Our customers build welding packages: power source, wire feeders and a travelling unit, sold together to girder and ship-panel shops. They want a portable welding tractor from us that runs along a T-joint and lays the fillets on both sides of the upright plate in one pass. Today a welder does one side and then the other. Joints differ from job to job, so one person has to carry it over and set it up quickly. Keep it under 16 kg with its torches on. Plan on 300 a year, as a middle-priced product.

The upright plate can be 400 mm high, and there's 300 mm of flat base plate beside it for the tractor to stand on. It's level steel, often primed or oily, with spatter beads up to 3 mm high. Speed is 150 to 800 mm/min. It has to take straight-neck 350 A MIG torches with a 16 mm neck. Count on 1 kg at each holder, and on each lead dragging with up to 20 N in any direction. The wires should stay within 1 mm of their line all the same. Torches sit at 45°, adjustable from 40 to 50, with at least 40 mm of fine travel up and down and in and out.

It gets 220 V, 50 Hz, and may draw 30 W. No control should need more than 50 N from the hand. And it must never stand still with an arc burning: if it stalls or reaches the end of the joint, it stops and both arcs go out.

**Design reasoning**

Two leads at 20 N each make 40 N of drag, and the plate may be oily, so I count on a friction of only 0.2 there and 0.4 on dry steel. A 3 mm bead under both front wheels is the other travel load. The far torch is the hard one to carry: it hangs on the other side of a 400 mm plate, and its wire may move only 1 mm.

**One carriage, reaching over the web**

Two linked carriages, one on each side, would need two drives held in step. A rail would have to be laid and aligned for every joint. I choose one carriage that leans on the web with two rollers and carries the far torch on an arch. The leading guide arm is set 15 mm shorter than the trailing one, so the carriage steers into the web; for the other direction the arms are reset. From the web to the outer tyres it needs about 270 mm of plate.

The arch hinge lies 497 mm above the plate, and its lowest edge over the web is 20 mm lower, at 477 mm. A rigid arch would leave only the far cross slide's 50 mm to move the torch clear when the carriage is set over a web. So the outer arm turns on the upper tie rod. The far wire hangs about 490 mm below that hinge, so 20° of opening swings it out by some 160 mm. A straight slide would need that stroke and its own guides; the hinge needs one reamed 16 mm bore.

A ball lever clamps the arm through an arc slot at 60 mm radius. About 4 kg at 220 mm from the hinge is 8.6 N·m, and 20 N of lead pull at the torch's tail, 390 mm from the hinge, adds 7.8 N·m. That makes 273 N at the slot. The frame is gripped on both faces, so at a friction of 0.15 it takes 910 N of clamping. A hand force of 40 N on the 62 mm lever gives 2.5 N·m and about 1.5 kN in the M8 stud. The slot's ends are the stops, 34° apart.

**What holds it to the plate**

The carriage comes to 13.1 kg, or 129 N. On oily steel that grips with 26 N, less than the leads' drag. Ballast for 40 N would bring it to 20 kg. An electromagnet would take part of the 30 W and let go in a power cut. I use two NdFeB blocks of 60 x 30 x 10 mm with opposite poles down, on a 10 mm steel yoke, 6.5 mm above the plate. I estimate their pull at 390 N, still to be tested. That makes about 520 N on the tyres: 104 N of grip on oily plate and 207 N on dry. Driving only one axle would halve this, so all four wheels pull.

The magnets must let go by hand. A 7 mm crank lifts them by 11.8 mm. It starts 45° from straight down, so the magnets turn it with 390 N x 4.95 mm = 1.9 N·m. A slit phenolic brake on the camshaft is set to 2.3 N·m, so that the lever can't slam. Lifting takes 4.2 N·m, or 38 N at the ball, 110 mm out.

**Travel**

Two front wheels on 3 mm beads need about 260 N x 0.54 = 140 N; with the leads that is 180 N. The 24 V gearmotor gives 3 N·m at its 500:1 head. Gears of 17, 69 and 32 teeth add 1.88:1, which leaves 5 N·m at the axles after losses, or 200 N at 50 mm wheels. At 4,800 rpm the total of 941:1 gives 800 mm/min. The idler bridges the distance from the motor on the deck down to the rear axle. A 25H chain drives the front axle 1:1, and a brass shoe takes up its slack. The axles run in sealed 6000 bearings.

**Aiming the torches**

Each torch has a lift and a cross slide, all four with the same milled body: two 10 mm ground rods, and an M8 screw that moves 1.25 mm a turn and locks itself. One rod guides the saddle; the other runs in a short oblong land, so the pair doesn't bind. The stroke is 50 mm. Below the slides, a 15 mm brass rod turns in a slit sleeve for the work angle, and a fork on the torch clamp gives 5° of lead either way. A phenolic sleeve between clamp and neck keeps welding current out of the bearings.

**Processes at 300 a year**

Die-casting tools would not pay at this volume. Chassis, both frames, outer arm and holder brackets are sand cast in A356 and machined where they mate. This asks for draft, round edges and open pockets. The frames are 16 mm deep with 5 mm floors; the outer arm is 24 mm deep with a 9 mm floor, against the twist from the far torch. The chassis' bearing seats are reamed in line through both walls.

Deck, control box, cover and spatter shield are laser-cut and bent; the panel is laser-cut and stays flat. The bottom cover is stainless, so that the flux goes into the work, and the shield is copper. Stand, column plate, slide bodies and saddles are milled 6061. Shafts, hubs and bushes are turned. Motor, chain, bearings, magnets, the slides' guide rods, knobs, clamp levers, switches and torches are bought.

**Power, leads and stops**

One cable brings mains and the two trigger pairs to a socket on the panel. A fuse and the power switch lead to an enclosed 24 V supply. The motor's current limit of 0.33 A is 8 W, and the fan takes 1.5 W. The fan blows in through a mesh filter, so the box stands under pressure against fume. Motor, magnet-switch and end-switch leads run under the deck. No wire runs along the arch; the torch leads trail to their own feeders.

The leading end switch is drawn out 30 mm, and its plunger then stands 178 mm from the middle, ahead of rollers and magnet lever. It lies in the run relay's circuit with the stop button. The torch relays close only while the motor's Hall sensor gives pulses, and after 0.3 s without any the run relay drops too.

**Assembly and service**

Axles, chain and end switches go into the bare chassis first. The deck follows with motor and gear case already on it, then the magnet gear, stand, control box and bottom cover. Arch and slide pairs are built on the bench and set on dowels. The gears are greased through a nipple with the lid on, the chain is tightened from outside, and the panel lifts off on spare lengths of lead.

**Against the brief**

- Both sides in one pass: met, except beside cross plates and at free ends, with the arcs staggered by 93 mm along the seam.
- Web 400 mm high: met, 477 mm.
- 300 mm of base plate: met, about 270 mm.
- Under 16 kg: met at 13.1 kg by estimate, or about 14 kg with torches of 1 kg each; to be weighed.
- 150 to 800 mm/min: the top speed is met by calculation; steadiness at 150 is to be tested.
- Beads of 3 mm: the lowest screw heads clear the plate by 4.4 mm, less the tyres' squash. Climbing with both front wheels takes 180 N on dry plate, against 200 N of drive and an estimated 207 N of grip: to be tested. On oily plate 104 N of grip is too little for it: missed there. Stronger magnets can't mend it, as the climb takes 0.27 of the tyres' load and oil grips with 0.2; I ask the buyer whether beads in the wheels' way can be scraped off first.
- Torch neck of 16 mm: met, the phenolic sleeve has that bore. 1 kg at each holder: not shown. Besides the weight, 20 N on the near lead, 224 mm from the rod, turns it with 4.5 N·m; the grip of slit sleeve and fork has to be worked out.
- Wire within 1 mm: missed by estimate, and to be tested. I estimate 0.8 mm for the far wire from the outer arm's own give, 0.05 mm of it in the pad that carries the far lift slide so low. Both far slides' play, 0.03 mm over a 44 mm saddle 240 mm above the wire, adds 0.3 mm, and clamps add to that, so the outer arm must be made stiffer. A bead under both leading wheels also lifts the far wire by 3 x 151/158 = 2.9 mm; that too hangs on the scraping.
- 40 to 50°: the slides' travel is met by calculation. From 45° down to 40° the far torch's rod sinks by 12 mm and moves out by 11 mm. As the far slides lean by 11°, that takes 14 mm of the lift and 8.5 mm of the cross slide. Beside an 8 mm web they have 21 mm and 10 mm left at 45°. With the lift slide 15 mm higher on the outer arm, the lift would reach its lower stop at about 43°. For a thicker web the arm is opened by 1°, which moves the rod out by 6 mm and up by 4 mm. The near slides have the travel for the whole range, but at 40° the near lead's spring comes very close to the plug; to be tested.
- 40 mm of fine travel: met, 50 mm. When aimed at 45°, the far lift has 21 mm left below it; beyond that the torch is slid in its clamp.
- 220 V and 30 W: met by the loads above, with about 20 W left for board and losses.
- Hand force under 50 N: 38 N at the magnet lever, if the estimated pull holds, and 40 N at the arch lever; to be tested. The sleeve levers' force follows from the grip they need.
- Stops with arcs out: missed on oily plate. There the tyres slip at 104 N, before the motor stalls at 200 N, and the Hall sensor goes on giving pulses while the carriage stands. On dry plate, with 207 N of grip, to be tested. A joint with a free end needs a block for the end switch to run against; I pack a magnetic welding angle with 100 mm legs for it, as the plunger sits 54 mm above the plate. The relays must take their pulses from an undriven wheel, sprung against the web at the leading guide arm, one at least every 0.4 mm, as 0.3 s at 150 mm/min are only 0.75 mm. It stands still when the tyres slip, and also when the web ends and the block was forgotten. There the leading roller has nothing left to lean on either, so the carriage has to stop, block or not, with about 65 mm of the far seam and 155 mm of the near one unwelded. The model below has neither the block, this wheel nor the feet against tipping yet; all three hold up its release.
- Quick set-up: to be tested. Cost: not costed; castings, machining and bought parts have to be priced before release.

Two weak spots remain. The far head hangs outside the wheels, so with the arch open and the leads on, the carriage may be set down only on steel, where even the lifted magnets still pull. But their 70 N hold with only 6 N·m about the tyres' edge, and 20 N outward on the far lead, 420 mm up, tips with 8 N·m. So there too it can topple onto someone, and each guide arm must get a foot under its roller, just clear of the beads, and be pushed right out before the carriage is set down anywhere; how long the arms must be for that has to be worked out with the arch fully open and 20 N on each lead. And where a joint ends at a cross plate, the carriage, which runs 3° askew, stops with about 115 mm of the far seam and 210 mm of the near one unwelded. Where it starts at one, about 135 mm of the near seam and 225 mm of the far one are left. Where it starts at a free end, both rollers must already lean on the web, which leaves about 115 mm of the near seam and 210 mm of the far one. All those ends are done by hand, and so is what the pulse wheel will leave at a free end. Whether the buyer can take that is still to be asked.

design.py (build123d, millimetres) builds the pieces and their assembly, and ends with product, the parts list, where each made piece names the folder of its shop programs. Its other words: bodies: what moves as one, the first standing still; joins: how the copies of a body hold; joints: a tree, each at 0 in the pose drawn; stops: copies that meet at the end of a range; loops: pins that close a linkage; couples: gears, screws, belts and cables; followers: pushed along until they touch; rolls: how it runs on the floor; cables: drawn only; order: each copy with the way it comes from, and how far; show: about six seconds of the product at work; along: threaded on before the wire is fixed; yearly: how many are made in a year; spec: the ratings, loads, sizes and flows of such a product; drives: what moves each axis; tools: tool points with their payload. Part 1 of 4:

FILE: design.py
"""Two-torch magnetic fillet welding carriage. x runs across the seam (the web is at -x), y along it."""

import functools
import math
from collections import namedtuple

from build123d import *


UP, DOWN, LEFT, RIGHT, FRONT, BACK = (0, 0, 1), (0, 0, -1), (-1, 0, 0), (1, 0, 0), (0, -1, 0), (0, 1, 0)
SIDES = (-1, 1)
ON, UNDER = (Align.CENTER, Align.CENTER, Align.MIN), (Align.CENTER, Align.CENTER, Align.MAX)
PITCH = {3: 0.5, 4: 0.7, 5: 0.8, 6: 1, 8: 1.25}
CLEAR = {3: 3.4, 4: 4.5, 5: 5.5, 6: 6.6, 8: 9}
LEAD_IN, DRILL_POINT, JIG_POINT, REAM_STOCK = 0.3, 140, 118, 0.2
RUNNING, BONDED, SLIP, PRESS = 0.04, 0.03, 0.02, 0.03  # taken off, or added to, the shaft
DRAFT, BAY_DRAFT = 1.5, 2

# Like holes. kind: drill, tap or ream; out: the way that their mouths face; bore: a counterbore's diameter and depth; sink: a countersink's diameter.
Holes = namedtuple("Holes", "kind d depth out at through bore pitch sink", defaults=(False, None, None, None))


def sin(degrees):
    return math.sin(math.radians(degrees))


def cos(degrees):
    return math.cos(math.radians(degrees))


def tan(degrees):
    return math.tan(math.radians(degrees))


# ---------------------------------------------------------------- chassis and running gear
WHEEL_D, WHEEL_W, WHEEL_X, TYRE_EDGE = 50, 20, 73, 2
HUB_D, HUB_NOSE_D, HUB_RECESS_D, HUB_RECESS = 36, 14.5, 20, 1.5
AXLE_Z = WHEEL_D / 2
CHAIN_PITCH, CHAIN_RUN, SPROCKET_TEETH, CHAIN_X = 6.35, 25, 14, 42  # ANSI 25H chain
AXLE_Y, CHAIN_H = 79.2, 6  # the axles stand a little under 25 pitches apart, so that the chain goes on slack
SPROCKET_R = CHAIN_PITCH / 2 / sin(180 / SPROCKET_TEETH)
SPROCKET_HUB_D, SPROCKET_PIN_D, SPROCKET_PIN_L, SPROCKET_PIN_X = 20.6, 3, 20, CHAIN_X + 7
BODY_X, BODY_Y, BODY_Z0, BODY_Z1 = 68, 130, 6, 61
SIDE_WALL, END_WALL, BODY_DRAFT, BODY_FILLET = 9, 10, 1, 4  # walls at their top
NOSE_RUN, NOSE_ANGLE = 20, 35  # both ends rise underneath, to ride over tack welds
PAD_WALL, PAD_L = 14, 40  # bearing pads inside the side walls
SHELVES, SHELF_Y, SHELF_Z = {-1: (-25, 39), 1: (-35, 11)}, 96, 49  # cast on the end walls, under stand and post
SHOE_X, SHOE_W, SHOE_LEG, SHOE_REACH, SHOE_Z0, SHOE_TOP, SHOE_R = 61.5, 26, 8, 24, 8, 26, 40  # the chain's tensioner
SHOE_LIFT, SHOE_SCREW_Y, SHOE_SCREW_Z, SHOE_SLOT, SHOE_SEAT_D, SHOE_SEAT_TOP = 7.5, 7, 20, (19, 27), 12, 35
BEARING_BORE, BEARING_D, BEARING_W, BEARING_X = 10, 26, 8, 55  # 6000-2RS
CIRCLIP_X, CIRCLIP_T, GROOVE_D, GROOVE_W = BEARING_X + BEARING_W, 1.2, 27.2, 1.3  # DIN 472 for a 26 bore
GASKET_X, GASKET_T, GASKET_GRIP = 65, 2, 0.65
AXLE_D, AXLE_END = 12, 90
WHEEL_KEY, WHEEL_KEY_L, WHEEL_KEY_X, WHEEL_KEY_SEAT = 3, 8, 73, 1.8  # DIN 6885 A
GEAR_KEY, GEAR_KEY_L, GEAR_KEY_X, GEAR_KEY_SEAT = 4, 14, 21, 2.5  # DIN 6885 A
KEY_GRIP = 0.02  # the seats are P9
HUB_KEYWAY, GEAR_KEYWAY = BEARING_BORE / 2 + 1.4, AXLE_D / 2 + 1.8
HUB_L = WHEEL_X + WHEEL_W - CIRCLIP_X
COVER_T, COVER_GAP, COVER_FLAP = 0.8, 0.5, 23
LOW_HEAD_D, LOW_HEAD_H, LOW_HEAD_KEY = 6, 0.8, 1.5  # the cover's screws have ultra-low heads, which keep the ground clearance
BRUSHED_EDGE = 0.2  # the edge break of sheet pieces that can't be tumbled
DECK_T, DECK_R = 3, 3
DECK_Z = BODY_Z1 + DECK_T
WING_X, WING_Y, GUARD_X, GUARD_Y, GUARD_Z = 92, 113, 96, 52, 44
EAR_TOP, EAR_R, BUFFER_X, BUFFER_Z = 88, 11, 45, 78
EARS = {-1: (32, 58), 1: (32, BODY_X)}  # the front one carries a buffer screw
SWITCH_X, SWITCH_Z, SWITCH_NOSE_D, SWITCH_NOSE, PLUNGER_TRAVEL, PLUNGER_HEAD = 45, 54, 12.4, 12.6, 3, 2.4
SWITCH_D, SWITCH_L, SWITCH_FLAT, SWITCH_LOCK, SWITCH_SLIDE = 10, 44, 4, 6, 30  # the barrel slides in the end wall
SWITCH_OUT = {-1: 0, 1: SWITCH_SLIDE}  # the leading switch is drawn out ahead of guide arm and magnet lever
SHIELD_T, SHIELD_X, SHIELD_JOG, SHIELD_END, SHIELD_Z0, SHIELD_CORNER = 1.5, 102, 48, 112, 10, 6
SHIELD_TOP = DECK_Z - 1

# ---------------------------------------------------------------- drive
MODULE, PINION_TEETH, IDLER_TEETH, GEAR_TEETH, BACKLASH = 1, 17, 69, 32, 0.1
TEETH_X, TEETH_W = 19, 12
IDLER_Z = AXLE_Z + MODULE * (GEAR_TEETH + IDLER_TEETH) / 2
MOTOR_ANGLE, MOTOR_REACH = 45, MODULE * (PINION_TEETH + IDLER_TEETH) / 2
MOTOR_Y, MOTOR_Z = AXLE_Y - MOTOR_REACH * sin(MOTOR_ANGLE), IDLER_Z + MOTOR_REACH * cos(MOTOR_ANGLE)
MOTOR_D, MOTOR_L, MOTOR_PILOT, MOTOR_PCD, MOTOR_SHAFT, MOTOR_SHAFT_L, MOTOR_FLAT, MOTOR_FLAT_L = 42, 100, 25, 35, 8, 25, 3, 16
PINION_PILOT = 2 * MOTOR_FLAT - REAM_STOCK
PINION_LEAD_IN = (MOTOR_SHAFT - PINION_PILOT) / 2 + LEAD_IN
JOURNAL_D, JOURNAL_SEAT_D, JOURNAL_L = 12, 21, 5  # 6801-2RS, which carries the pinion's outer end
JOURNAL_BORE = JOURNAL_SEAT_D - 0.01  # M7, in the lid
PINION_HUB_D, PINION_HUB_L, IDLER_HUB_D, IDLER_HUB_L, GEAR_HUB_D, GEAR_HUB_L = 14, 1, 20, 0.8, 26, 9
PLAIN_BORE, PLAIN_D, PLAIN_L = 10, 14, 12  # sintered bush ISO 2795, in the idler and on the camshaft
IDLER_HOLE_D, IDLER_HOLE_R, IDLER_HOLE_COUNT = 15, 20, 6
IDLER_PIN_D, IDLER_COLLAR_D, IDLER_COLLAR = PLAIN_BORE, 14, 0.8
CASE_X, CASE_W, CASE_WALL, CASE_Y0, CASE_Y1, CASE_Z1, CASE_RIM, CASE_R = 10, 22, 8, 22, 124, 134, 8, 6
CASE_PAD, CASE_PAD_IN, LID_T, LID_LIP_D, LID_R = 2, 5, 6, 18, 2
IDLER_WINDOW = (14, 70)
HOOD_T, HOOD_R, HOOD_X, HOOD_Y0, HOOD_Y1, HOOD_H, HOOD_L = 1.5, 2, -96, 21, 76, 67, 56  # the guard over the motor's cap

# ---------------------------------------------------------------- magnet
MAGNET_X, MAGNET_Y, MAGNET_Z = -8, 0, 6.5
MAGNET_SIZE, MAGNET_SPREAD, MAGNET_HOLES = (30, 60, 10), 21, 18
YOKE_SIZE, YOKE_Z = (72, 62, 10), MAGNET_Z + MAGNET_SIZE[2]
BRIDGE_W, BRIDGE_Z, KEEPER_X, KEEPER_D, KEEPER_L = 30, 44, 25, 6, 32
CHANNEL_X, CHANNEL_W, CHANNEL_DEPTH = 50, 10, 12
PULL_D, BUSH_D, BUSH_L, BUSH_FLANGE_D, BUSH_FLANGE = 10, 14, 18, 22, 2.5
CAM_X, CAM_Y, CAM_Z, CAM_D, CAM_T, CAM_THROW, CAM_PIN_D, CAM_PIN_L, CAM_CENTRE = -12, 5.5, 78, 26, 9.8, 7, 6, 16, 3
CAM_ON, CAM_OFF = 45, 190  # the crank's angle from straight down; with the magnets off it lies past dead centre
CAM_PIN_OVER, CAM_PIN_SEAT, CAM_PUSH_D = 0.01, 5.98, 3  # the pin is m6; its seat is cut with a dowel reamer, and drilled through for a drift
CAM_SWING = CAM_OFF - CAM_ON
CRANK = (CAM_THROW * sin(CAM_ON), -CAM_THROW * cos(CAM_ON))
BLOCK_W, BLOCK_T, BLOCK_TOP, BLOCK_PLAY, BLOCK_SCREW_X = 42, 22, 100, 0.2, 17
BLOCK_STEP, BLOCK_STEP_Z, BLOCK_SHIFT = 12, 88, 9  # its back passes under the motor while the pull rod goes in
DETENT_L, DETENT_THREAD, DETENT_BALL, DIMPLE_D = 27, 18, 3.5, 3
DIMPLE_DROP = DETENT_BALL / 2 - math.sqrt(DETENT_BALL**2 - DIMPLE_D**2) / 2
LEVER_Y, LEVER_T, LEVER_L, LEVER_HUB_D, LEVER_W, LEVER_REST, LEVER_BALL = 154, 10, 100, 20, 10, 15, 25
STOP_D, STOP_BORE, STOP_L, STOP_SPACER_D, STOP_WASHER = 25, 10.5, 32, 10, (18, 6.4, 1.6)  # elastomer spring ISO 10069
STOP_X = CAM_X + (LEVER_W + STOP_D) / 2 / sin(LEVER_REST)
BRAKE_T, BRAKE_JAW, BRAKE_BACK, BRAKE_LOW, BRAKE_HIGH, BRAKE_SCREW_X, BRAKE_R = 14, 19, 10, 13, 10, -12.5, 3
BRAKE_TAB_W, BRAKE_TAB_TOP, BRAKE_MOUNTS, BRAKE_SPRING = 14, 34, [(3, 16), (3, 28)], (10, 5.2, 4.5)  # the disc springs are 6 long when free
PULL_Z0, PULL_HEAD_D, PULL_HEAD_H, PULL_EDGE, PULL_PLAY = YOKE_Z + YOKE_SIZE[2], 24, 17, 1, 0.4

# ---------------------------------------------------------------- guide arms
BAR_X0, BAR_X1, BAR_Z, BAR_H, BAR_T = -122, 85, 38, 18, 12
BAR_SLOT, BAR_SLOT_W = (-94, 74), 6.2
HEAD_L, HEAD_W, HEAD_FOOT, HEAD_TOP, HEAD_CORNER = 16, 20, -11, 30, 2.5  # the post on each bar's end
WING_SCREWS = (-47, 13)
BRACKET_T, BRACKET_R, BRACKET_W, BRACKET_TOP, BRACKET_FOOT, ROLLER_REACH = 3, 3, 22, 33, -14, 24
ROLLER_D, ROLLER_H, ROLLER_EDGE, ROLLER_SEAT_D, ROLLER_SEAT, ROLLER_LIP_D, ROLLER_SPACER = 32, 7, 3, 16, 5, 13, 3
ROLLER_GRIP, ROLLER_WASHER = 0.08, (15, 5.3, 1.2)
BRACKET_SCREWS = (-4.5, 4.5)

# ---------------------------------------------------------------- slides
SLIDE_L, SLIDE_W, SLIDE_T, SLIDE_END, SLIDE_SIDE, SLIDE_BACK, SLIDE_R = 114, 55, 22, 10, 5, 4, 3.5
SLIDE_PAD, SLIDE_PAD_L, MOUNT_Z, MOUNT_PITCH = 6, 40, 20, 30
MOUNT_DOWELS = (-5, 10)  # along the slide from the pad's screws
SLIDE_AXIS, SLIDE_GAP, RAIL_D, RAIL_PITCH, RAIL_L, RAIL_FOOT, RAIL_PLAY, RAIL_PUSH_D = 9, 1, 10, 30, 110, 3, 0.03, 6.5
SADDLE_W, SADDLE_T, SADDLE_R = 44, 36, 4
LAND_L, LAND_FLOAT, RELIEF_D, SADDLE_LEAD_IN = 14, 0.4, 11, 0.8  # the second rod runs in a short oblong land
NUT_D, NUT_L, NUT_FLANGE_D, NUT_FLANGE, NUT_SEAT_D, NUT_SEAT = 13, 18, 14.5, 3, 15, 9
LEAD_D, LEAD_TIP, LEAD_THREAD_END = 8, 14, 99  # M8 thread
COLLAR_D, COLLAR_L, END_PLAY = 12, 5.5, 0.2
COLLAR_Z = SLIDE_L - SLIDE_END - END_PLAY - COLLAR_L
SCREW_BUSH_D, SCREW_FLANGE_D, SCREW_FLANGE = 11, 16, 1.5
KNOB_Z, KNOB_PIN_Z, KNOB_PIN_D, KNOB_SHANK = SLIDE_L + SCREW_FLANGE + END_PLAY / 2, 9, 3, 18
SADDLE_LOW, SADDLE_HIGH = SLIDE_END + SADDLE_W / 2, SLIDE_L - SLIDE_END - SADDLE_W / 2
SETTINGS = {"near lift": 57, "near cross": 42, "far lift": 67, "far cross": 35}  # the saddle's middle above each slide's foot

# ---------------------------------------------------------------- column
COLUMN_T, LIFT_X, LIFT_Z = 10, 3, 108
COLUMN_X0, COLUMN_X1, COLUMN_TOP, COLUMN_SHOULDER, GUSSET_X, GUSSET_Z = -21, 25, 196, 160, -44, 83
STAND_X1, STAND_T, STAND_R, STAND_Y = 41, 26, 2, -BODY_Y + COLUMN_T
COLUMN_RELIEF = 0.5  # under the column plate and under the lift slide, so that their dowels alone set their height
STAND_ROWS, GUSSET_SCREW, STAND_EYE = (74, 99), (-28, 73), (29, 88)
STAND_DOWELS, LONG_DOWELS = [(-20, 86), (18, 86)], [(7, 177), (18, 166)]  # in the column plate
POST_X, POST_W, POST_T, POST_TOP = CAM_X, 42, 16, 186

# ---------------------------------------------------------------- arch; its castings have their origin on the hinge
HINGE_X, HINGE_Z, ARM_TILT = -105, 497, 11
ARCH_W, FRAME_T, ARM_T, ARCH_RIM, ARCH_RIB, ARCH_FLOOR, ARCH_CORNER, ARCH_EDGE, BAY_R = 40, 16, 24, 4, 4, 5, 6, 2, 3
LONG_Y, SHORT_Y = -BODY_Y, 82
TOP_RUN, BEVEL, LONG_DROP, SHORT_DROP = 105, 78, 258, 239
LONG_NOSE, SHORT_NOSE, SHORT_HEEL = (92, -339), (79, -352), 118
FRAME_X = TOP_RUN + BEVEL
TIE_D, TIE_SEAT, TIE_THREAD, TIE_JOURNAL, LOWER_TIE = 16, 2, 20, 27, (FRAME_X, -90)
TAB_T, TAB_R, TAB_ANGLE, TAB_CORNER, SLOT_R, SLOT_ANGLE, SLOT_W = 9, 73, 43, 10, 60, 34, 8.4
STEP_X, BOSS_D, BOSS_H, BOSS_SKIRT, PIP_D, PIP_H = -5, 28, 2, 3.5, 8, 1
SHORT_PIPS, ARM_PIPS = [(33, 0), (FRAME_X, -208)], [(-232, -43)]  # the pattern's rapping marks, in the pockets' floors
LONG_FOOT, SHORT_FOOT = [(103, -329), (121, -311)], [(POST_X - HINGE_X, -342), (POST_X - HINGE_X, -322)]
ARM_RUN, ARM_BEVEL, ARM_DROP, ARM_SLOPE = 189, 75, 210, 35
FAR_X, FAR_Z, ARM_PAD_W, ARM_PAD_END, ARM_PAD_T = -169, -349, 44, -338, 10  # so low that the far torch reaches 40 degrees
ARM_FLOOR, ARM_CLAMP_LAND, ARM_SEAT_TOP = 9, 14, FAR_Z + SLIDE_PAD_L + 1  # a thick floor, against the twist of the far torch
ARM_TAPER = [(-225, ARM_T), (-199, 15), (-140, 12)]  # x and thickness of the neck, which clears the back of the far lift slide
ARM_BAY_RISE = [(-240, ARM_T - ARM_FLOOR), (-200, 4)]  # x and depth of the last pocket, which runs out so that the neck stays full
ARM_X = -ARM_RUN - ARM_BEVEL
ARM_LINE = [(0, 0), (-ARM_RUN, 0), (ARM_X, -ARM_BEVEL), (ARM_X, -ARM_DROP), (ARM_X + 130 * cos(ARM_SLOPE), -ARM_DROP - 130 * sin(ARM_SLOPE))]

# ---------------------------------------------------------------- torch holders
HOLDER_OUT, HOLDER_DOWN, HOLDER_T, HOLDER_WEB, HOLDER_L, HOLDER_DRAFT = 60, 55, 8, 7, 58, 1
HOLDER_HEAD, HOLDER_PAD, HOLDER_PAD_R, HOLDER_BLEND, HOLDER_KNEE = (38, 54), (30, 46), 4, 3, (-6, 36)
FAR_DOWN, FAR_BACK, FAR_PLATE, FAR_STOCK = 100, 44, 9, 2  # the far bracket is cranked back behind the cross slide
FAR_TOP, FAR_HEEL, FAR_KNEE, FAR_ELBOW = (14, 124), 77, (2, 38), (-34, 26)
SLEEVE_D, ROD_D, LUG_T, LIP_X, LUG_X, LUG_Z, LUG_R, LUG_FILLET, SLIT_W, LUG_SEAT, LUG_SEAT_D = 28, 15, 18, 15, 19, -34, 7.5, 3.5, 2, 6.8, 13
INSERT_D, INSERT_L, INSERT_FLANGE_D, INSERT_FLANGE, SLEEVE_STUD = 8, 5.5, 12.5, 3.5, 20  # the lever's steel thread, under the lug
ROD_L, ROD_BORE, ROD_BORE_L, TONGUE_T, TONGUE_END, TONGUE_L = 116, 10, 90, 8, 6, 14.5
CLAMP_H, CLAMP_T, CLAMP_BORE, CLAMP_JAW, CLAMP_SCREW, CLAMP_R = 25, 28, 22, 28, 19, 3
LEAD_REACH, FORK_END, FORK_ROOT, FORK_W = 22, 30, 14, TONGUE_T + RUNNING  # the lead-angle fork
TONGUE_CHAMFER, SLEEVE_LEAD_IN, PIVOT_WELL, PIVOT_WELL_L = 1, 0.6, (9, 5.5), 17
NECK_D, INSULATOR_LIP_D, INSULATOR_LIP, INSULATOR_SLIT = 16, 25, 1.5, 1.5
NECK_L, NOZZLE_L, HANDLE_L, STICK_OUT = {"near": 76, "far": 101}, 96, 162, 18
SPRING_D, SPRING_WIRE, SPRING_TURNS, SPRING_BEND_R, SPRING_START, LEAD_CABLE_D = 23, 2.6, 15, 135, 18, 18
SPRING_SWEEP = {"near": 37, "far": 47}
NOZZLE_THREAD, NOZZLE_GRIP = 14, 10
HANDLE_SCREWS, HANDLE_SCREW_D, HANDLE_SCREW_Y, HANDLE_SEAM, TRIGGER = ((0, 7), (0, 150)), 6, 13, 0.6, (20, 60, 12)
WORK_ANGLE = {"near": 41, "far": 48}
TORCH_Y = {"near": -21, "far": 72}
TORCH_BACK = {"near": 62, "far": 31}  # from the clamp's middle to the handle

# ---------------------------------------------------------------- control box
BOX_X, BOX_Y, BOX_W, BOX_L, BOX_H, BOX_T, BOX_R, BOX_GAP = 77.5, 40, 73, 160, 64, 1.5, 1.5, 0.2
PANEL_SLOPE, PANEL_T, PANEL_W, PANEL_R, LEDGE_W, LEDGE_L = 20, 2, 77, 3, 15, 68
FAN_X, FAN_Z, FAN_HOLE, FAN_PITCH, FAN_SIZE, FAN_T, GRILLE_T = -2.5, 30, 37, 32, 40, 10, 1.2
VENT_SIZE, VENT_PITCH, VENT_COUNT, VENT_Z = (24, 3), 5, 6, 24
FILTER_T, FILTER_SLIT = 1, 0.8
FUSE_AT, FUSE_D, EARTH_AT, PANEL_EARTH_AT = (-2, 53), 12.2, (27, 42), (14, 35)
CLINCH_HOLE = 4.2  # for M3 self-clinching nuts
PANEL_SCREWS = [(s * 28, t * (BOX_L / 2 - 9.5)) for s in SIDES for t in SIDES]
TOGGLES, TOGGLE_D = [(-19, -54 + 22 * k) for k in range(4)], 6.2
BUTTONS, BUTTON_D = [(21, 18), (21, 52)], 12.2
SOCKET_AT, SOCKET_D, SPEED_AT, SPEED_D, LAMP_AT, LAMP_D = (14, -50), 24.2, (16, -13), 7.2, (-19, 40), 10.2
FLATS = {"toggle": 0.6, "fuse": 0.6, "socket": 1}  # the depth of the flat on a barrel and in its D-hole, which keeps it from turning
PLUG_L, CORD_D = 104, 11
BOARD_SIZE, BOARD_T, BOARD_Y, BOARD_Z, BOARD_R, BOARD_SPACER, BOARD_HOLE = (114, 44), 1.6, 18, 26, 2, 5, 3.2
BOARD_HOLES = [(s * (BOARD_SIZE[0] / 2 - 4), t * (BOARD_SIZE[1] / 2 - 4)) for s in SIDES for t in SIDES]
SUPPLY_SIZE, SUPPLY_AT, SUPPLY_LUG = (39.5, 91, 28.5), (13, 18), 3
SUPPLY_HOLES = [(SUPPLY_AT[0] + 12, SUPPLY_AT[1] + s * 41) for s in SIDES]
GROMMET_D, GROMMET_BORE, BOX_GROMMET, MOTOR_GROMMET = 16, 13, (53.5, -22), (-28, 49)  # they pass the JST plugs, up to an XA of three poles
PLUG_COLUMNS, PLUG_ROW, PLUG_H = (-52.5, -45), 17, 7  # the board's keyed sockets
BOARD_PLUGS = {"magnet": (PLUG_COLUMNS[0], -5), "fan": (PLUG_COLUMNS[0], 5), "triggers": (-33, 8.5),
               **{name: (PLUG_COLUMNS[1], y) for name, y in (("front end", -15), ("rear end", -6), ("hall", 3.5), ("motor", 15))},
               **{name: (x, PLUG_ROW) for name, x in (("direction", -26.5), ("near torch", -13.5), ("speed", -3.5),
                                                      ("far torch", 6.5), ("start", 15.5), ("lamp", 24.5), ("stop", 33.5), ("supply", 43))}}

# ---------------------------------------------------------------- holes
WALL_X, PAD_X = BODY_X - SIDE_WALL / 2, BODY_X - PAD_WALL / 2
DECK_SCREWS = [(s * PAD_X, y) for s in SIDES for y in (-92, -66, 8, 92)]
DECK_END_SCREWS = [(x, s * (BODY_Y - END_WALL / 2)) for s, row in ((-1, (-30, 20)), (1, (-30, 4))) for x in row]  # at column and post
BOX_SCREWS = [(WALL_X, y) for y in (-6, 18, 100)]
DECK_DOWELS = [(PAD_X, -AXLE_Y), (-PAD_X, AXLE_Y)]
DOWEL_D, DOWEL_IN, DOWEL_ROOM, DOWEL_SUNK = 4, 5, 5.5, 9  # ISO 2338: pressed so deep, room in the mating piece, and depth in the chassis
DOWEL_SLOT_W, DOWEL_FLOAT = DOWEL_D + SLIP, 1  # the second dowel of a pair stands in a slot, which is so much longer than wide
COVER_SCREWS = [(s * (WALL_X + 0.5), y) for s in SIDES for y in (-102, -34, 34, 102)]
SHIELD_SCREWS = [(s * 25, 35) for s in SIDES]
STAND_FEET = [(x, STAND_Y + STAND_T / 2) for x in (LIFT_X, 32)]
POST_Y = SHORT_Y + FRAME_T
POST_FEET = [(POST_X + s * 15, POST_Y + POST_T / 2) for s in SIDES]
FOOT_DOWELS = {"stand": [(s * 18, STAND_Y + STAND_T - 7) for s in SIDES], "post": [(POST_X + s * 7, POST_Y + POST_T / 2) for s in SIDES]}
DETENT_Y = CAM_Y + (CAM_T + BLOCK_PLAY) / 2
BLOCK_SCREWS = [(CAM_X + s * BLOCK_SCREW_X, DETENT_Y) for s in SIDES]
HOOD_SCREWS = [(HOOD_X + HOOD_L - 8, y) for y in (HOOD_Y0 + 11, HOOD_Y1 - 8)]
CASE_FEET = [(CASE_X + CASE_WALL / 2, y) for y in (CASE_Y0 + 8, SHELF_Y - 4)] + [(CASE_X + CASE_W - 7, CASE_Y0 + CASE_RIM / 2)]
LID_SCREWS = [(y, z) for y in (CASE_Y0 + CASE_RIM / 2, CASE_Y1 - CASE_RIM / 2) for z in (DECK_Z + 22, CASE_Z1 - CASE_RIM / 2)]
LID_DOWEL = (CASE_Y0 + CASE_RIM / 2, DECK_Z + 44)  # the idler pin locates the lid, and this dowel keeps it from turning
MOTOR_SCREWS = [(MOTOR_PCD / 2 * cos(a), MOTOR_PCD / 2 * sin(a)) for a in (45, 135, 225, 315)]
STAND_SCREWS = [(LIFT_X + s * MOUNT_PITCH / 2, z) for z in STAND_ROWS for s in SIDES]
LIFT_SCREWS = [(LIFT_X + s * MOUNT_PITCH / 2, LIFT_Z + MOUNT_Z) for s in SIDES]

CHASSIS_TOP_TAPS = Holes("tap", 4, 10.5, UP, [(x, y, BODY_Z1) for x, y in DECK_SCREWS + BOX_SCREWS])
CHASSIS_END_TAPS = Holes("tap", 3, 8.5, UP, [(x, y, BODY_Z1) for x, y in DECK_END_SCREWS])
CHASSIS_DOWELS = Holes("ream", DOWEL_D, DOWEL_SUNK, UP, [(x, y, BODY_Z1) for x, y in DECK_DOWELS + FOOT_DOWELS["stand"] + FOOT_DOWELS["post"]])
CHASSIS_FOOT_HOLES = Holes("drill", CLEAR[6], BODY_Z1 - SHELF_Z, DOWN, [(x, y, SHELF_Z) for x, y in STAND_FEET + POST_FEET], True, (12, 2))
CHASSIS_BLOCK_TAPS = Holes("tap", 4, 12.5, UP, [(x, y, BODY_Z1) for x, y in BLOCK_SCREWS])
CHASSIS_BUSH_SEAT = Holes("ream", BUSH_D, BODY_Z1 - BRIDGE_Z, UP, [(MAGNET_X, MAGNET_Y, BODY_Z1)], True)
CHASSIS_KEEPER = Holes("drill", KEEPER_D + 0.3, BODY_Z1 - BRIDGE_Z, UP, [(MAGNET_X + KEEPER_X, MAGNET_Y, BODY_Z1)], True)
CHASSIS_COVER_TAPS = Holes("tap", 3, 8.5, DOWN, [(x, y, BODY_Z0) for x, y in COVER_SCREWS])
CHASSIS_SHIELD_TAPS = Holes("tap", 4, SIDE_WALL, LEFT, [(-BODY_X, y, z) for y, z in SHIELD_SCREWS], True)
CHASSIS_WING_TAPS = {s: Holes("tap", 6, END_WALL, (0, s, 0), [(x, s * BODY_Y, BAR_Z) for x in WING_SCREWS], True) for s in SIDES}
CHASSIS_SWITCH_SEATS = {s: Holes("ream", SWITCH_D, END_WALL, (0, s, 0), [(SWITCH_X, s * BODY_Y, SWITCH_Z)], True) for s in SIDES}
CHASSIS_LOCK_TAPS = Holes("tap", 4, BODY_X - SWITCH_X - 3, RIGHT, [(BODY_X, s * (BODY_Y - SWITCH_LOCK), SWITCH_Z) for s in SIDES], True, (CLEAR[4], 9))
DECK_BUFFER_HOLE = Holes("drill", CLEAR[6], DECK_T, FRONT, [(BUFFER_X, -BODY_Y, BUFFER_Z - BODY_Z1)], True)
DECK_STOP_HOLE = Holes("drill", CLEAR[6], DECK_T, BACK, [(STOP_X, BODY_Y, CAM_Z - BODY_Z1)], True)
DECK_SINKS = Holes("drill", CLEAR[4], DECK_T, UP, [(x, y, DECK_T) for x, y in DECK_SCREWS], True, sink=9)
DECK_END_SINKS = Holes("drill", CLEAR[3], DECK_T, UP, [(x, y, DECK_T) for x, y in DECK_END_SCREWS], True, sink=6.8)
KEY_SEATS = [(s * WHEEL_KEY_X, WHEEL_KEY, WHEEL_KEY_L, BEARING_BORE / 2, WHEEL_KEY_SEAT)
             for s in SIDES] + [(GEAR_KEY_X, GEAR_KEY, GEAR_KEY_L, AXLE_D / 2, GEAR_KEY_SEAT)]
AXLE_TAPS = {s: Holes("tap", 5, 12, (0, 0, s), [(0, 0, s * AXLE_END)]) for s in SIDES}
AXLE_PIN = Holes("drill", SPROCKET_PIN_D, AXLE_D, RIGHT, [(AXLE_D / 2, 0, SPROCKET_PIN_X)], True)
IDLER_HOLES = Holes("drill", IDLER_HOLE_D, TEETH_W, UP, [(IDLER_HOLE_R * cos(a), IDLER_HOLE_R * sin(a), TEETH_W)
                                                         for a in range(0, 360, 360 // IDLER_HOLE_COUNT)], True)
SHOE_TAPS = Holes("tap", 4, SHOE_LEG, RIGHT, [(0, s * SHOE_SCREW_Y, SHOE_SCREW_Z) for s in SIDES], True)
GEAR_TAP = Holes("tap", 4, 8, LEFT, [(-GEAR_HUB_D / 2, 0, -GEAR_HUB_L / 2)], True)
CASE_MOTOR_HOLES = Holes("drill", CLEAR[4], CASE_WALL, RIGHT, [(CASE_WALL, MOTOR_Y + a, MOTOR_Z - DECK_Z + b) for a, b in MOTOR_SCREWS], True, (7.5, 4.2))
CASE_PIN_SEAT = Holes("ream", IDLER_PIN_D, CASE_WALL, RIGHT, [(CASE_WALL, AXLE_Y, IDLER_Z - DECK_Z)], True)
CASE_LID_TAPS = Holes("tap", 3, 8.5, RIGHT, [(CASE_W, y, z - DECK_Z) for y, z in LID_SCREWS])
CASE_DOWEL = Holes("ream", DOWEL_D, DOWEL_IN, RIGHT, [(CASE_W, LID_DOWEL[0], LID_DOWEL[1] - DECK_Z)])
CASE_GREASE_TAP = Holes("tap", 6, CASE_RIM, BACK, [(TEETH_X + TEETH_W / 2 - CASE_X, CASE_Y1, IDLER_Z - DECK_Z)], True)
LID_HOLES = Holes("drill", CLEAR[3], LID_T, UP, [(y, z - DECK_Z, LID_T) for y, z in LID_SCREWS], True, (6, 3.2))
LID_PINS = Holes("ream", IDLER_PIN_D, LID_T, DOWN, [(y, z - DECK_Z, 0) for y, z in ((AXLE_Y, IDLER_Z), LID_DOWEL)], True)
HOOD_NUT_HOLES = Holes("drill", CLINCH_HOLE, HOOD_T, DOWN, [(x - HOOD_X, y, 0) for x, y in HOOD_SCREWS], True)
CASE_FOOT_TAPS = Holes("tap", 4, 10.5, DOWN, [(x - CASE_X, y, 0) for x, y in CASE_FEET])
YOKE_TAPS = Holes("tap", 4, YOKE_SIZE[2], UP, [(s * MAGNET_SPREAD, t * MAGNET_HOLES, YOKE_SIZE[2]) for s in SIDES for t in SIDES], True)
YOKE_CENTRE = Holes("drill", CLEAR[6], YOKE_SIZE[2], UP, [(0, 0, YOKE_SIZE[2])], True)
YOKE_KEEPER = Holes("ream", KEEPER_D, YOKE_SIZE[2], UP, [(KEEPER_X, 0, YOKE_SIZE[2])], True)
PULL_TAP = Holes("tap", 6, 12, DOWN, [(0, 0, 0)])
CAM_EYE = Holes("ream", CAM_PIN_SEAT, 7, UP, [(*CRANK, 0)])
CAM_PUSH_HOLE = Holes("drill", CAM_PUSH_D, CAM_T, UP, [(*CRANK, 0)], True)
CAM_DIMPLE = Holes("drill", DIMPLE_D, 1.2, BACK, [(0, CAM_D / 2, CAM_Y - DETENT_Y)])
CAM_CROSS_HOLE = Holes("drill", 3, PLAIN_BORE, (-sin(LEVER_REST), cos(LEVER_REST), 0),
                       [(-PLAIN_BORE / 2 * sin(LEVER_REST), PLAIN_BORE / 2 * cos(LEVER_REST), CAM_Y - LEVER_Y - LEVER_T / 2)], True)
BLOCK_SEAT = Holes("ream", PLAIN_D, PLAIN_L, DOWN, [(0, CAM_Z - DECK_Z, -BLOCK_T)], True)
BLOCK_HOLES = Holes("drill", CLEAR[4], BLOCK_TOP - DECK_Z, BACK, [(x - CAM_X, BLOCK_TOP - DECK_Z, CAM_Y - y) for x, y in BLOCK_SCREWS], True)
BLOCK_DETENT_TAP = Holes("tap", 6, BLOCK_TOP - CAM_Z - CAM_D / 2 + 1, BACK, [(0, BLOCK_TOP - DECK_Z, CAM_Y - DETENT_Y)], True)
LEVER_EYE = Holes("ream", PLAIN_BORE, LEVER_T, UP, [(0, 0, LEVER_T)], True)
LEVER_CROSS_HOLE = Holes("drill", 3, LEVER_HUB_D, BACK, [(0, LEVER_HUB_D / 2, LEVER_T / 2)], True)
LEVER_TAP = Holes("tap", 6, 12, RIGHT, [(LEVER_L, 0, LEVER_T / 2)])
BRAKE_BORE = Holes("ream", PLAIN_BORE, BRAKE_T, DOWN, [(0, 0, -BRAKE_T)], True)
BRAKE_HOLES = Holes("drill", CLEAR[4], BRAKE_T, DOWN, [(x, y, -BRAKE_T) for x, y in BRAKE_MOUNTS], True)
BRAKE_SCREW_HOLE = Holes("drill", CLEAR[5], BRAKE_HIGH, BACK, [(BRAKE_SCREW_X, BRAKE_HIGH, -BRAKE_T / 2)], True)
BRAKE_SCREW_TAP = Holes("tap", 5, BRAKE_HIGH + BRAKE_LOW, BACK, [(BRAKE_SCREW_X, BRAKE_HIGH, -BRAKE_T / 2)], True)
BAR_TAPS = Holes("tap", 4, 12.5, LEFT, [(BAR_X0, z, 0) for z in BRACKET_SCREWS])
HEAD_HOLES = Holes("drill", CLEAR[4], HEAD_L, LEFT, [(0, 0, z) for z in BRACKET_SCREWS], True)
SLIDE_RAIL_SEATS = Holes("ream", RAIL_D, SLIDE_L - RAIL_FOOT - 0.6, UP, [(s * RAIL_PITCH / 2, -SLIDE_AXIS, SLIDE_L) for s in SIDES], True)
SLIDE_PUSH_HOLES = Holes("drill", RAIL_PUSH_D, SLIDE_END, DOWN, [(s * RAIL_PITCH / 2, -SLIDE_AXIS, 0) for s in SIDES], True)
SLIDE_DOWELS = Holes("ream", DOWEL_D, DOWEL_IN, FRONT, [(0, -SLIDE_T - SLIDE_PAD, MOUNT_Z + z) for z in MOUNT_DOWELS])
SLIDE_BUSH_SEAT = Holes("ream", SCREW_BUSH_D, SLIDE_END, UP, [(0, -SLIDE_AXIS, SLIDE_L)], True)
SLIDE_MOUNT_TAPS = Holes("tap", 5, SLIDE_PAD + SLIDE_BACK, FRONT, [(s * MOUNT_PITCH / 2, -SLIDE_T - SLIDE_PAD, MOUNT_Z) for s in SIDES], True)
SLIDE_LOCK_TAPS = Holes("tap", 4, SLIDE_AXIS - RAIL_D / 2 + 1, BACK, [(s * RAIL_PITCH / 2, 0, SLIDE_END / 2) for s in SIDES], True)
SADDLE_AXIS = SLIDE_AXIS + SLIDE_GAP / 2
SADDLE_RAILS, SADDLE_LANDS = ([Holes("ream", RAIL_D, SADDLE_W, UP, [(s * RAIL_PITCH / 2, -SADDLE_AXIS, SADDLE_W / 2)], True),
                               Holes("ream", RAIL_D, SADDLE_W, RIGHT, [(SADDLE_W / 2, SADDLE_AXIS, s * RAIL_PITCH / 2)], True)] for s in SIDES)
SADDLE_RELIEFS = [Holes("drill", RELIEF_D, SADDLE_W - LAND_L, DOWN, [(RAIL_PITCH / 2, -SADDLE_AXIS, -SADDLE_W / 2)]),
                  Holes("drill", RELIEF_D, SADDLE_W - LAND_L, LEFT, [(-SADDLE_W / 2, SADDLE_AXIS, RAIL_PITCH / 2)])]
SADDLE_NUTS = [Holes("ream", NUT_D, SADDLE_W, UP, [(0, -SADDLE_AXIS, SADDLE_W / 2)], True, (NUT_SEAT_D, NUT_SEAT)),
               Holes("ream", NUT_D, SADDLE_W, RIGHT, [(SADDLE_W / 2, SADDLE_AXIS, 0)], True, (NUT_SEAT_D, NUT_SEAT))]
NUT_TAP = Holes("tap", LEAD_D, NUT_L, DOWN, [(0, 0, NUT_FLANGE - NUT_L)], True)
LEAD_PIN = Holes("drill", KNOB_PIN_D, LEAD_D, RIGHT, [(LEAD_D / 2, 0, KNOB_Z + KNOB_PIN_Z)], True)
LEAD_COLLAR_PIN = Holes("drill", KNOB_PIN_D, LEAD_D, BACK, [(0, LEAD_D / 2, COLLAR_Z + COLLAR_L / 2)], True)
COLLAR_PIN = Holes("drill", KNOB_PIN_D, COLLAR_D, BACK, [(0, COLLAR_D / 2, COLLAR_L / 2)], True)
COLUMN_HOLES = Holes("drill", CLEAR[5], COLUMN_T, UP, [(x, z - DECK_Z, COLUMN_T) for x, z in STAND_SCREWS + LIFT_SCREWS], True)
COLUMN_GUSSET_HOLE = Holes("drill", CLEAR[6], COLUMN_T, UP, [(GUSSET_SCREW[0], GUSSET_SCREW[1] - DECK_Z, COLUMN_T)], True, (13, 4))
COLUMN_FOOT_HOLES = Holes("drill", CLEAR[6], COLUMN_T, DOWN, [(HINGE_X + x, HINGE_Z + z - DECK_Z, 0) for x, z in LONG_FOOT], True, (11, 3))
COLUMN_FRONT_DOWELS = Holes("ream", DOWEL_D, DOWEL_ROOM, UP, [(x, z - DECK_Z, COLUMN_T) for x, z in LONG_DOWELS])
COLUMN_STAND_DOWELS = Holes("ream", DOWEL_D, DOWEL_ROOM, DOWN, [(x, z - DECK_Z, 0) for x, z in STAND_DOWELS])
COLUMN_LIFT_DOWELS = Holes("ream", DOWEL_D, DOWEL_ROOM, DOWN, [(LIFT_X, LIFT_Z + MOUNT_Z + z - DECK_Z, 0) for z in MOUNT_DOWELS])
STAND_FRONT_DOWELS = Holes("ream", DOWEL_D, DOWEL_IN, UP, [(x, z - DECK_Z, 0) for x, z in STAND_DOWELS])
STAND_FOOT_DOWELS = Holes("ream", DOWEL_D, DOWEL_IN, FRONT, [(x, 0, STAND_Y - y) for x, y in FOOT_DOWELS["stand"]])
STAND_TAPS = Holes("tap", 5, 11.5, UP, [(x, z - DECK_Z, 0) for x, z in STAND_SCREWS])
STAND_GUSSET_TAP = Holes("tap", 6, 12, UP, [(GUSSET_SCREW[0], GUSSET_SCREW[1] - DECK_Z, 0)])
STAND_BORE = Holes("drill", 8, 12, UP, [(STAND_EYE[0], STAND_EYE[1] - DECK_Z, 0)])
STAND_FOOT_TAPS = Holes("tap", 6, 14.5, FRONT, [(x, 0, STAND_Y - y) for x, y in STAND_FEET])
POST_HOLES = Holes("drill", CLEAR[6], POST_T, BACK, [(0, POST_T / 2, HINGE_Z + z - DECK_Z) for x, z in SHORT_FOOT], True, (11, 7))
POST_FOOT_TAPS = Holes("tap", 6, 14.5, DOWN, [(x - POST_X, 0, 0) for x, y in POST_FEET])
POST_FOOT_DOWELS = Holes("ream", DOWEL_D, DOWEL_IN, DOWN, [(x - POST_X, 0, 0) for x, y in FOOT_DOWELS["post"]])
POST_SEAT = Holes("ream", PLAIN_D, POST_T, BACK, [(0, POST_T / 2, CAM_Z - DECK_Z)], True)
POST_BRAKE_TAPS = Holes("tap", 4, POST_T, BACK, [(x, POST_T / 2, CAM_Z - DECK_Z + z) for x, z in BRAKE_MOUNTS], True)
TIES = [(0, 0), LOWER_TIE]
LONG_TIE_HOLES = Holes("drill", CLEAR[8], FRAME_T, DOWN, [(x, y, 0) for x, y in TIES], True, (TIE_D, TIE_SEAT))
LONG_HEAD_SEATS = Holes("drill", CLEAR[8], FRAME_T, UP, [(x, y, FRAME_T) for x, y in TIES], True, (15, FRAME_T - TAB_T))
LONG_FOOT_TAPS = Holes("tap", 6, 10.5, DOWN, [(x, y, 0) for x, y in LONG_FOOT])
LONG_FOOT_DOWELS = Holes("ream", DOWEL_D, DOWEL_IN, DOWN, [(x - HINGE_X, z - HINGE_Z, 0) for x, z in LONG_DOWELS])
SHORT_TIE_HOLES = Holes("drill", CLEAR[8], FRAME_T + BOSS_H, UP, [(x, y, BOSS_H) for x, y in TIES], True, (TIE_D, TIE_SEAT + BOSS_H))
SHORT_HEAD_SEATS = Holes("drill", CLEAR[8], FRAME_T, DOWN, [(x, y, -FRAME_T) for x, y in TIES], True, (15, FRAME_T - TAB_T))
SHORT_FOOT_TAPS = Holes("tap", 6, FRAME_T, DOWN, [(x, y, -FRAME_T) for x, y in SHORT_FOOT], True)
ARM_HINGE = Holes("ream", TIE_D, ARM_T, UP, [(0, 0, 0)], True)
ARM_LEVER_TAP = Holes("tap", 8, 16, UP, [(-SLOT_R, 0, 0)])
ARM_PAD_HOLES = Holes("drill", CLEAR[5], ARM_PAD_T, UP, [(FAR_X + s * MOUNT_PITCH / 2, FAR_Z + MOUNT_Z, 0) for s in SIDES], True)
ARM_PAD_DOWELS = Holes("ream", DOWEL_D, DOWEL_ROOM, DOWN, [(FAR_X, FAR_Z + MOUNT_Z + z, -ARM_PAD_T) for z in MOUNT_DOWELS])
TIE_L = SHORT_Y - LONG_Y + 2 * TIE_SEAT
TIE_TAPS = [Holes("tap", 8, TIE_THREAD, DOWN, [(0, 0, 0)]), Holes("tap", 8, TIE_THREAD, UP, [(0, 0, TIE_L)])]
HOLDER_BORE = Holes("ream", ROD_D, HOLDER_L, UP, [(0, 0, 0)], True)
HOLDER_HOLES = Holes("drill", CLEAR[5], HOLDER_T, UP, [(-HOLDER_OUT, HOLDER_DOWN + s * MOUNT_PITCH / 2, 0) for s in SIDES], True)
HOLDER_DOWELS = Holes("ream", DOWEL_D, HOLDER_T, DOWN, [(-HOLDER_OUT - x, HOLDER_DOWN, -HOLDER_T) for x in MOUNT_DOWELS], True)
HOLDER_LUG_HOLE = Holes("drill", CLEAR[6], LUG_SEAT, BACK, [(LUG_X, LUG_SEAT, LUG_Z)], True)
HOLDER_INSERT_SEAT = Holes("drill", INSERT_D, LUG_SEAT - SLIT_W / 2, FRONT, [(LUG_X, -LUG_SEAT, LUG_Z)], True)
FAR_PAD = Pos(0, FAR_DOWN, FAR_BACK) * Rot(0, 0, -ARM_TILT)
FAR_HOLES = Holes("drill", CLEAR[5], FAR_BACK, DOWN, [tuple((FAR_PAD * Pos(0, s * MOUNT_PITCH / 2, -FAR_BACK)).position) for s in SIDES], True,
                  (10, FAR_BACK - HOLDER_T))
FAR_DOWELS = Holes("ream", DOWEL_D, DOWEL_ROOM, UP, [tuple((FAR_PAD * Pos(-x, 0)).position) for x in MOUNT_DOWELS])
ROD_END_HOLE = Holes("drill", ROD_BORE, ROD_BORE_L, DOWN, [(0, 0, TONGUE_END - ROD_L)])
ROD_EYE = Holes("drill", 5.2, TONGUE_T, RIGHT, [(TONGUE_T / 2, 0, 0)], True)
CLAMP_SCREW_HOLE = Holes("drill", CLEAR[6], CLAMP_T / 2, RIGHT, [(CLAMP_T / 2, CLAMP_SCREW, 0)], True)
CLAMP_SCREW_TAP = Holes("tap", 6, CLAMP_T, RIGHT, [(CLAMP_T / 2, CLAMP_SCREW, 0)], True)
CLAMP_PIVOT_HOLE = Holes("drill", 5.2, CLAMP_T / 2, RIGHT, [(CLAMP_T / 2, -LEAD_REACH, 0)], True, PIVOT_WELL)
CLAMP_PIVOT_TAP = Holes("tap", 5, CLAMP_T, RIGHT, [(CLAMP_T / 2, -LEAD_REACH, 0)], True)
PANEL_PLANE = Pos(0, 0, BOX_H) * Rot(0, PANEL_SLOPE, 0)
BOX_NUT_HOLES = Holes("drill", CLINCH_HOLE, BOX_T, (sin(PANEL_SLOPE), 0, cos(PANEL_SLOPE)),
                      [tuple((PANEL_PLANE * Pos(x, y)).position) for x, y in PANEL_SCREWS], True)
BOX_SUPPLY_STUDS = Holes("drill", 3, BOX_T, DOWN, [(x, y, 0) for x, y in SUPPLY_HOLES], True)
BOX_BOARD_HOLES = Holes("drill", CLEAR[3], BOX_T, LEFT, [(-BOX_W / 2, BOARD_Y + a, BOARD_Z + b) for a, b in BOARD_HOLES], True)
PANEL_STUD = Holes("drill", 4, PANEL_T, UP, [(*PANEL_EARTH_AT, PANEL_T)], True)
BOX_GROMMET_HOLE = Holes("drill", GROMMET_D, BOX_T, DOWN, [(BOX_GROMMET[0] - BOX_X, BOX_GROMMET[1] - BOX_Y, 0)], True)
FAN_HOLES = [(FAN_X + s * FAN_PITCH / 2, FAN_Z + t * FAN_PITCH / 2) for s in SIDES for t in SIDES]

VENT_HOLES = [(s * FAN_PITCH / 2, VENT_Z + t * FAN_PITCH / 2) for s in SIDES for t in SIDES]
BOX_FILTER_HOLES = Holes("drill", CLINCH_HOLE, BOX_T, BACK, [(x, BOX_L / 2, z) for x, z in VENT_HOLES], True)


# ================================================================ modelling helpers
def at(point, out=UP, side=None):
    """The place whose z points along out, and whose x along side."""
    return Plane(point, x_dir=side, z_dir=out).location


def core_d(holes):
    return {"tap": holes.d - (holes.pitch or PITCH.get(holes.d, 0)), "ream": round(holes.d - REAM_STOCK, 1), "drill": holes.d}[holes.kind]


def core_depth(holes):
    """How deep the drill's full diameter goes in a blind hole."""
    return holes.depth + {"tap": 2 * (holes.pitch or PITCH.get(holes.d, 0)), "ream": 1, "drill": 0}[holes.kind]


def turned(*outline):
    """The solid that an outline of (radius, z) sweeps about z."""
    with BuildPart() as part:
        with BuildSketch(Plane.XZ):
            Polygon(*outline, align=None)
        revolve(axis=Axis.Z)
    return part.part


def drill(*groups, lead_in=LEAD_IN, tip=DRILL_POINT):
    """Cuts groups of holes out of the part that is being built."""
    for holes in groups:
        r, core, top = holes.d / 2, core_d(holes) / 2, -holes.bore[1] if holes.bore else 0
        outline = [(0, 1), (holes.bore[0] / 2, 1), (holes.bore[0] / 2, top)] if holes.bore else [(0, 0)]
        cone = holes.sink / 2 - r if holes.sink else lead_in * (holes.kind != "drill")
        outline += [(r + cone, top), (r, top - cone)] if cone else [(r, top)]
        outline += [(r, -holes.depth)]
        if not holes.through and core < r:
            outline += [(core, -holes.depth), (core, -core_depth(holes))]
        outline += [(0, -holes.depth if holes.through else -core_depth(holes) - core / tan(tip / 2))]
        shape = turned(*outline)
        with Locations([at(point, holes.out) for point in holes.at]):
            add(shape, mode=Mode.SUBTRACT)


def first_of(pair):
    """The round hole of a pair of locating seats."""
    return pair._replace(at=pair.at[:1])


def slot_place(pair):
    """The mouth of a pair's second seat, with its x toward the first."""
    return at(pair.at[1], pair.out, Vector(pair.at[0]) - Vector(pair.at[1]))


def locate(*pairs):
    """Cuts locating seats out of the part that is being built: a reamed hole, and a dowel's slot that points at it, so that both pins always go in."""
    for pair in pairs:
        with BuildPart() as slot:
            with BuildSketch():
                SlotCenterToCenter(DOWEL_FLOAT, DOWEL_SLOT_W)
            extrude(amount=-pair.depth)
            with BuildSketch():
                SlotCenterToCenter(DOWEL_FLOAT, DOWEL_SLOT_W + 2 * LEAD_IN)
            extrude(amount=-LEAD_IN, taper=45)
        drill(first_of(pair))
        with Locations(slot_place(pair)):
            add(slot.part, mode=Mode.SUBTRACT)


def pierce(points, d):
    """Cuts round holes out of the sketch that is being drawn."""
    with Locations(points):
        Circle(d / 2, mode=Mode.SUBTRACT)


def pierce_keyed(points, d, flat):
    """Cuts D-holes out of the sketch that is being drawn, with their flats on +x."""
    with BuildSketch(mode=Mode.PRIVATE) as hole:
        Circle(d / 2)
        add(patch(d / 2 - flat, d, -d, d), mode=Mode.SUBTRACT)
    with Locations(points):
        add(hole.sketch, mode=Mode.SUBTRACT)


def flange(root, out, up, width, leg, t, r):
    """A square bend and its leg, which ends at the height leg. root: the middle of the flat's edge, on the face outside the bend."""
    with BuildPart() as part:
        with BuildSketch(Plane(root, x_dir=out, z_dir=Vector(out).cross(Vector(up)))):
            with Locations((0, r + t)):
                Circle(r + t)
                Circle(r, mode=Mode.SUBTRACT)
            Rectangle(r + t, r + t, align=Align.MIN, mode=Mode.INTERSECT)
            with Locations((r, r + t)):
                Rectangle(t, leg - r - t, align=Align.MIN)
        extrude(amount=width / 2, both=True)
    return part.part


def gear_outline(teeth):
    """Involute teeth of 20 degrees, one of them on +x."""
    pitch_r = MODULE * teeth / 2
    base, tip, root = pitch_r * cos(20), pitch_r + MODULE, pitch_r - 1.25 * MODULE
    involute = lambda r: math.degrees(math.tan(a := math.acos(min(base / r, 1))) - a)
    half = lambda r: 90 / teeth - math.degrees(BACKLASH / 2 / pitch_r) + involute(pitch_r) - involute(r)
    point = lambda r, angle: (r * cos(angle), r * sin(angle))
    with BuildLine() as tooth:
        for way in SIDES:
            ThreePointArc([point(r, way * half(r)) for r in (root, pitch_r, tip)])
        Line(point(tip, -half(tip)), point(tip, half(tip)))
        Line(point(root, half(root)), point(root, 360 / teeth - half(root)))
    return Face(Wire([edge.rotate(Axis.Z, 360 * k / teeth) for k in range(teeth) for edge in tooth.edges()]))


def beside(line, away):
    """The corners of a line that runs at that distance to the left of the given one."""
    ways = [(Vector(b) - Vector(a)).normalized() for a, b in zip(line, line[1:])]
    lefts = [Vector(-w.Y, w.X) for w in ways]
    return [Vector(p) + (m + n) * (away / (1 + m.dot(n))) for p, m, n in zip(line, lefts[:1] + lefts, lefts + lefts[-1:])]


def bays(line, *solid):
    """The pockets along a casting's middle line, with a rib on each mitre; solid: the outlines that stay full."""
    half = ARCH_W / 2 - ARCH_RIM
    left, right = beside(line, half), beside(line, -half)
    with BuildSketch() as sketch:
        Polygon(*right, *left[::-1], align=None)
        for a, b in zip(left[1:-1], right[1:-1]):
            with Locations(at((a + b) / 2, UP, b - a)):
                Rectangle(2 * ARCH_W, ARCH_RIB, mode=Mode.SUBTRACT)
        for outline in solid:
            add(outline, mode=Mode.SUBTRACT)
        fillet(sketch.vertices(), BAY_R)
    return sketch.sketch


def patch(x0, x1, y0, y1):
    with BuildSketch() as sketch:
        with Locations((x0, y0)):
            Rectangle(x1 - x0, y1 - y0, align=Align.MIN)
    return sketch.sketch


def drafted(outline, thick, draft=DRAFT, edge=ARCH_EDGE):
    """A cast slab, or the room of cast pockets: it narrows from the parting at z = 0, and its far edges are round."""
    with BuildPart() as part:
        extrude(outline, amount=thick, dir=UP, taper=draft)
        if edge:
            fillet(part.edges().group_by(Axis.Z)[-1], edge)
    return part.part


def slab(outline, thick):
    """An arch casting's body. Its rim lies on z = 0; it widens to the parting, close to its plain face, whose edges are round."""
    with BuildPart() as part:
        extrude(outline, amount=thick, dir=UP, taper=DRAFT)
        fillet(part.edges().group_by(Axis.Z)[0], ARCH_EDGE)
        mirror(about=Plane.XY.offset(thick / 2), mode=Mode.REPLACE)
    return part.part


def outline_of(points, radius=0):
    """A closed outline with round corners, facing up."""
    turn = sum(Vector(a).cross(Vector(b)).Z for a, b in zip(points, [*points[1:], points[0]]))
    with BuildSketch() as sketch:
        Polygon(*(points if turn > 0 else points[::-1]), align=None)
        if radius:
            fillet(sketch.vertices(), radius)
    return sketch.sketch


# ================================================================ chassis and running gear
@functools.cache
def chassis_casting(stock=0):
    """Four walls, with pads for the bearings, shelves for stand and post, and a bridge for the magnet's bush."""
    height = BODY_Z1 - BODY_Z0
    lean = height * tan(BODY_DRAFT)
    x, y, pad, step = BODY_X - SIDE_WALL + lean, BODY_Y - END_WALL + lean, BODY_X - PAD_WALL + lean, PAD_WALL - SIDE_WALL
    side = [(x, -y), *[p for c in (-AXLE_Y, AXLE_Y)
                       for p in ((x, c - PAD_L / 2 - step), (pad, c - PAD_L / 2), (pad, c + PAD_L / 2), (x, c + PAD_L / 2 + step))], (x, y)]
    with BuildPart() as part:
        with Locations((0, 0, BODY_Z0 - stock)):
            Box(2 * BODY_X, 2 * BODY_Y, height + 2 * stock, align=ON)
            add(drafted(outline_of(side + [(-a, -b) for a, b in side], BODY_FILLET), height + 2 * stock, BODY_DRAFT, 0), mode=Mode.SUBTRACT)
        with Locations(Pos(0, MAGNET_Y, BODY_Z1 + stock) * Rot(180, 0, 0)):
            add(drafted(patch(-WALL_X, WALL_X, -BRIDGE_W / 2, BRIDGE_W / 2), BODY_Z1 + stock - BRIDGE_Z))
        roots = part.edges().filter_by_position(Axis.Y, MAGNET_Y - BRIDGE_W, MAGNET_Y + BRIDGE_W).filter_by_position(Axis.Z, BRIDGE_Z - 0.1, BODY_Z1 - 1)
        fillet([e for e in roots if abs(abs(e.center().X) - x) < lean], BAY_R)
        for s, (x0, x1) in SHELVES.items():
            plan = outline_of([(x0, -s * SHELF_Y), (x1, -s * SHELF_Y), (x1, -s * (BODY_Y - 1)), (x0, -s * (BODY_Y - 1))], BODY_FILLET)
            with Locations(Pos(0, 0, BODY_Z1 + stock) * Rot(180, 0, 0)):
                add(drafted(plan, BODY_Z1 + stock - SHELF_Z, edge=0))
        roots = part.edges().filter_by(Axis.X).filter_by_position(Axis.Z, SHELF_Z - 0.1, SHELF_Z + 0.1)
        fillet([e for e in roots if abs(e.center().Y) > y - 1], ARCH_EDGE)
    return part.part
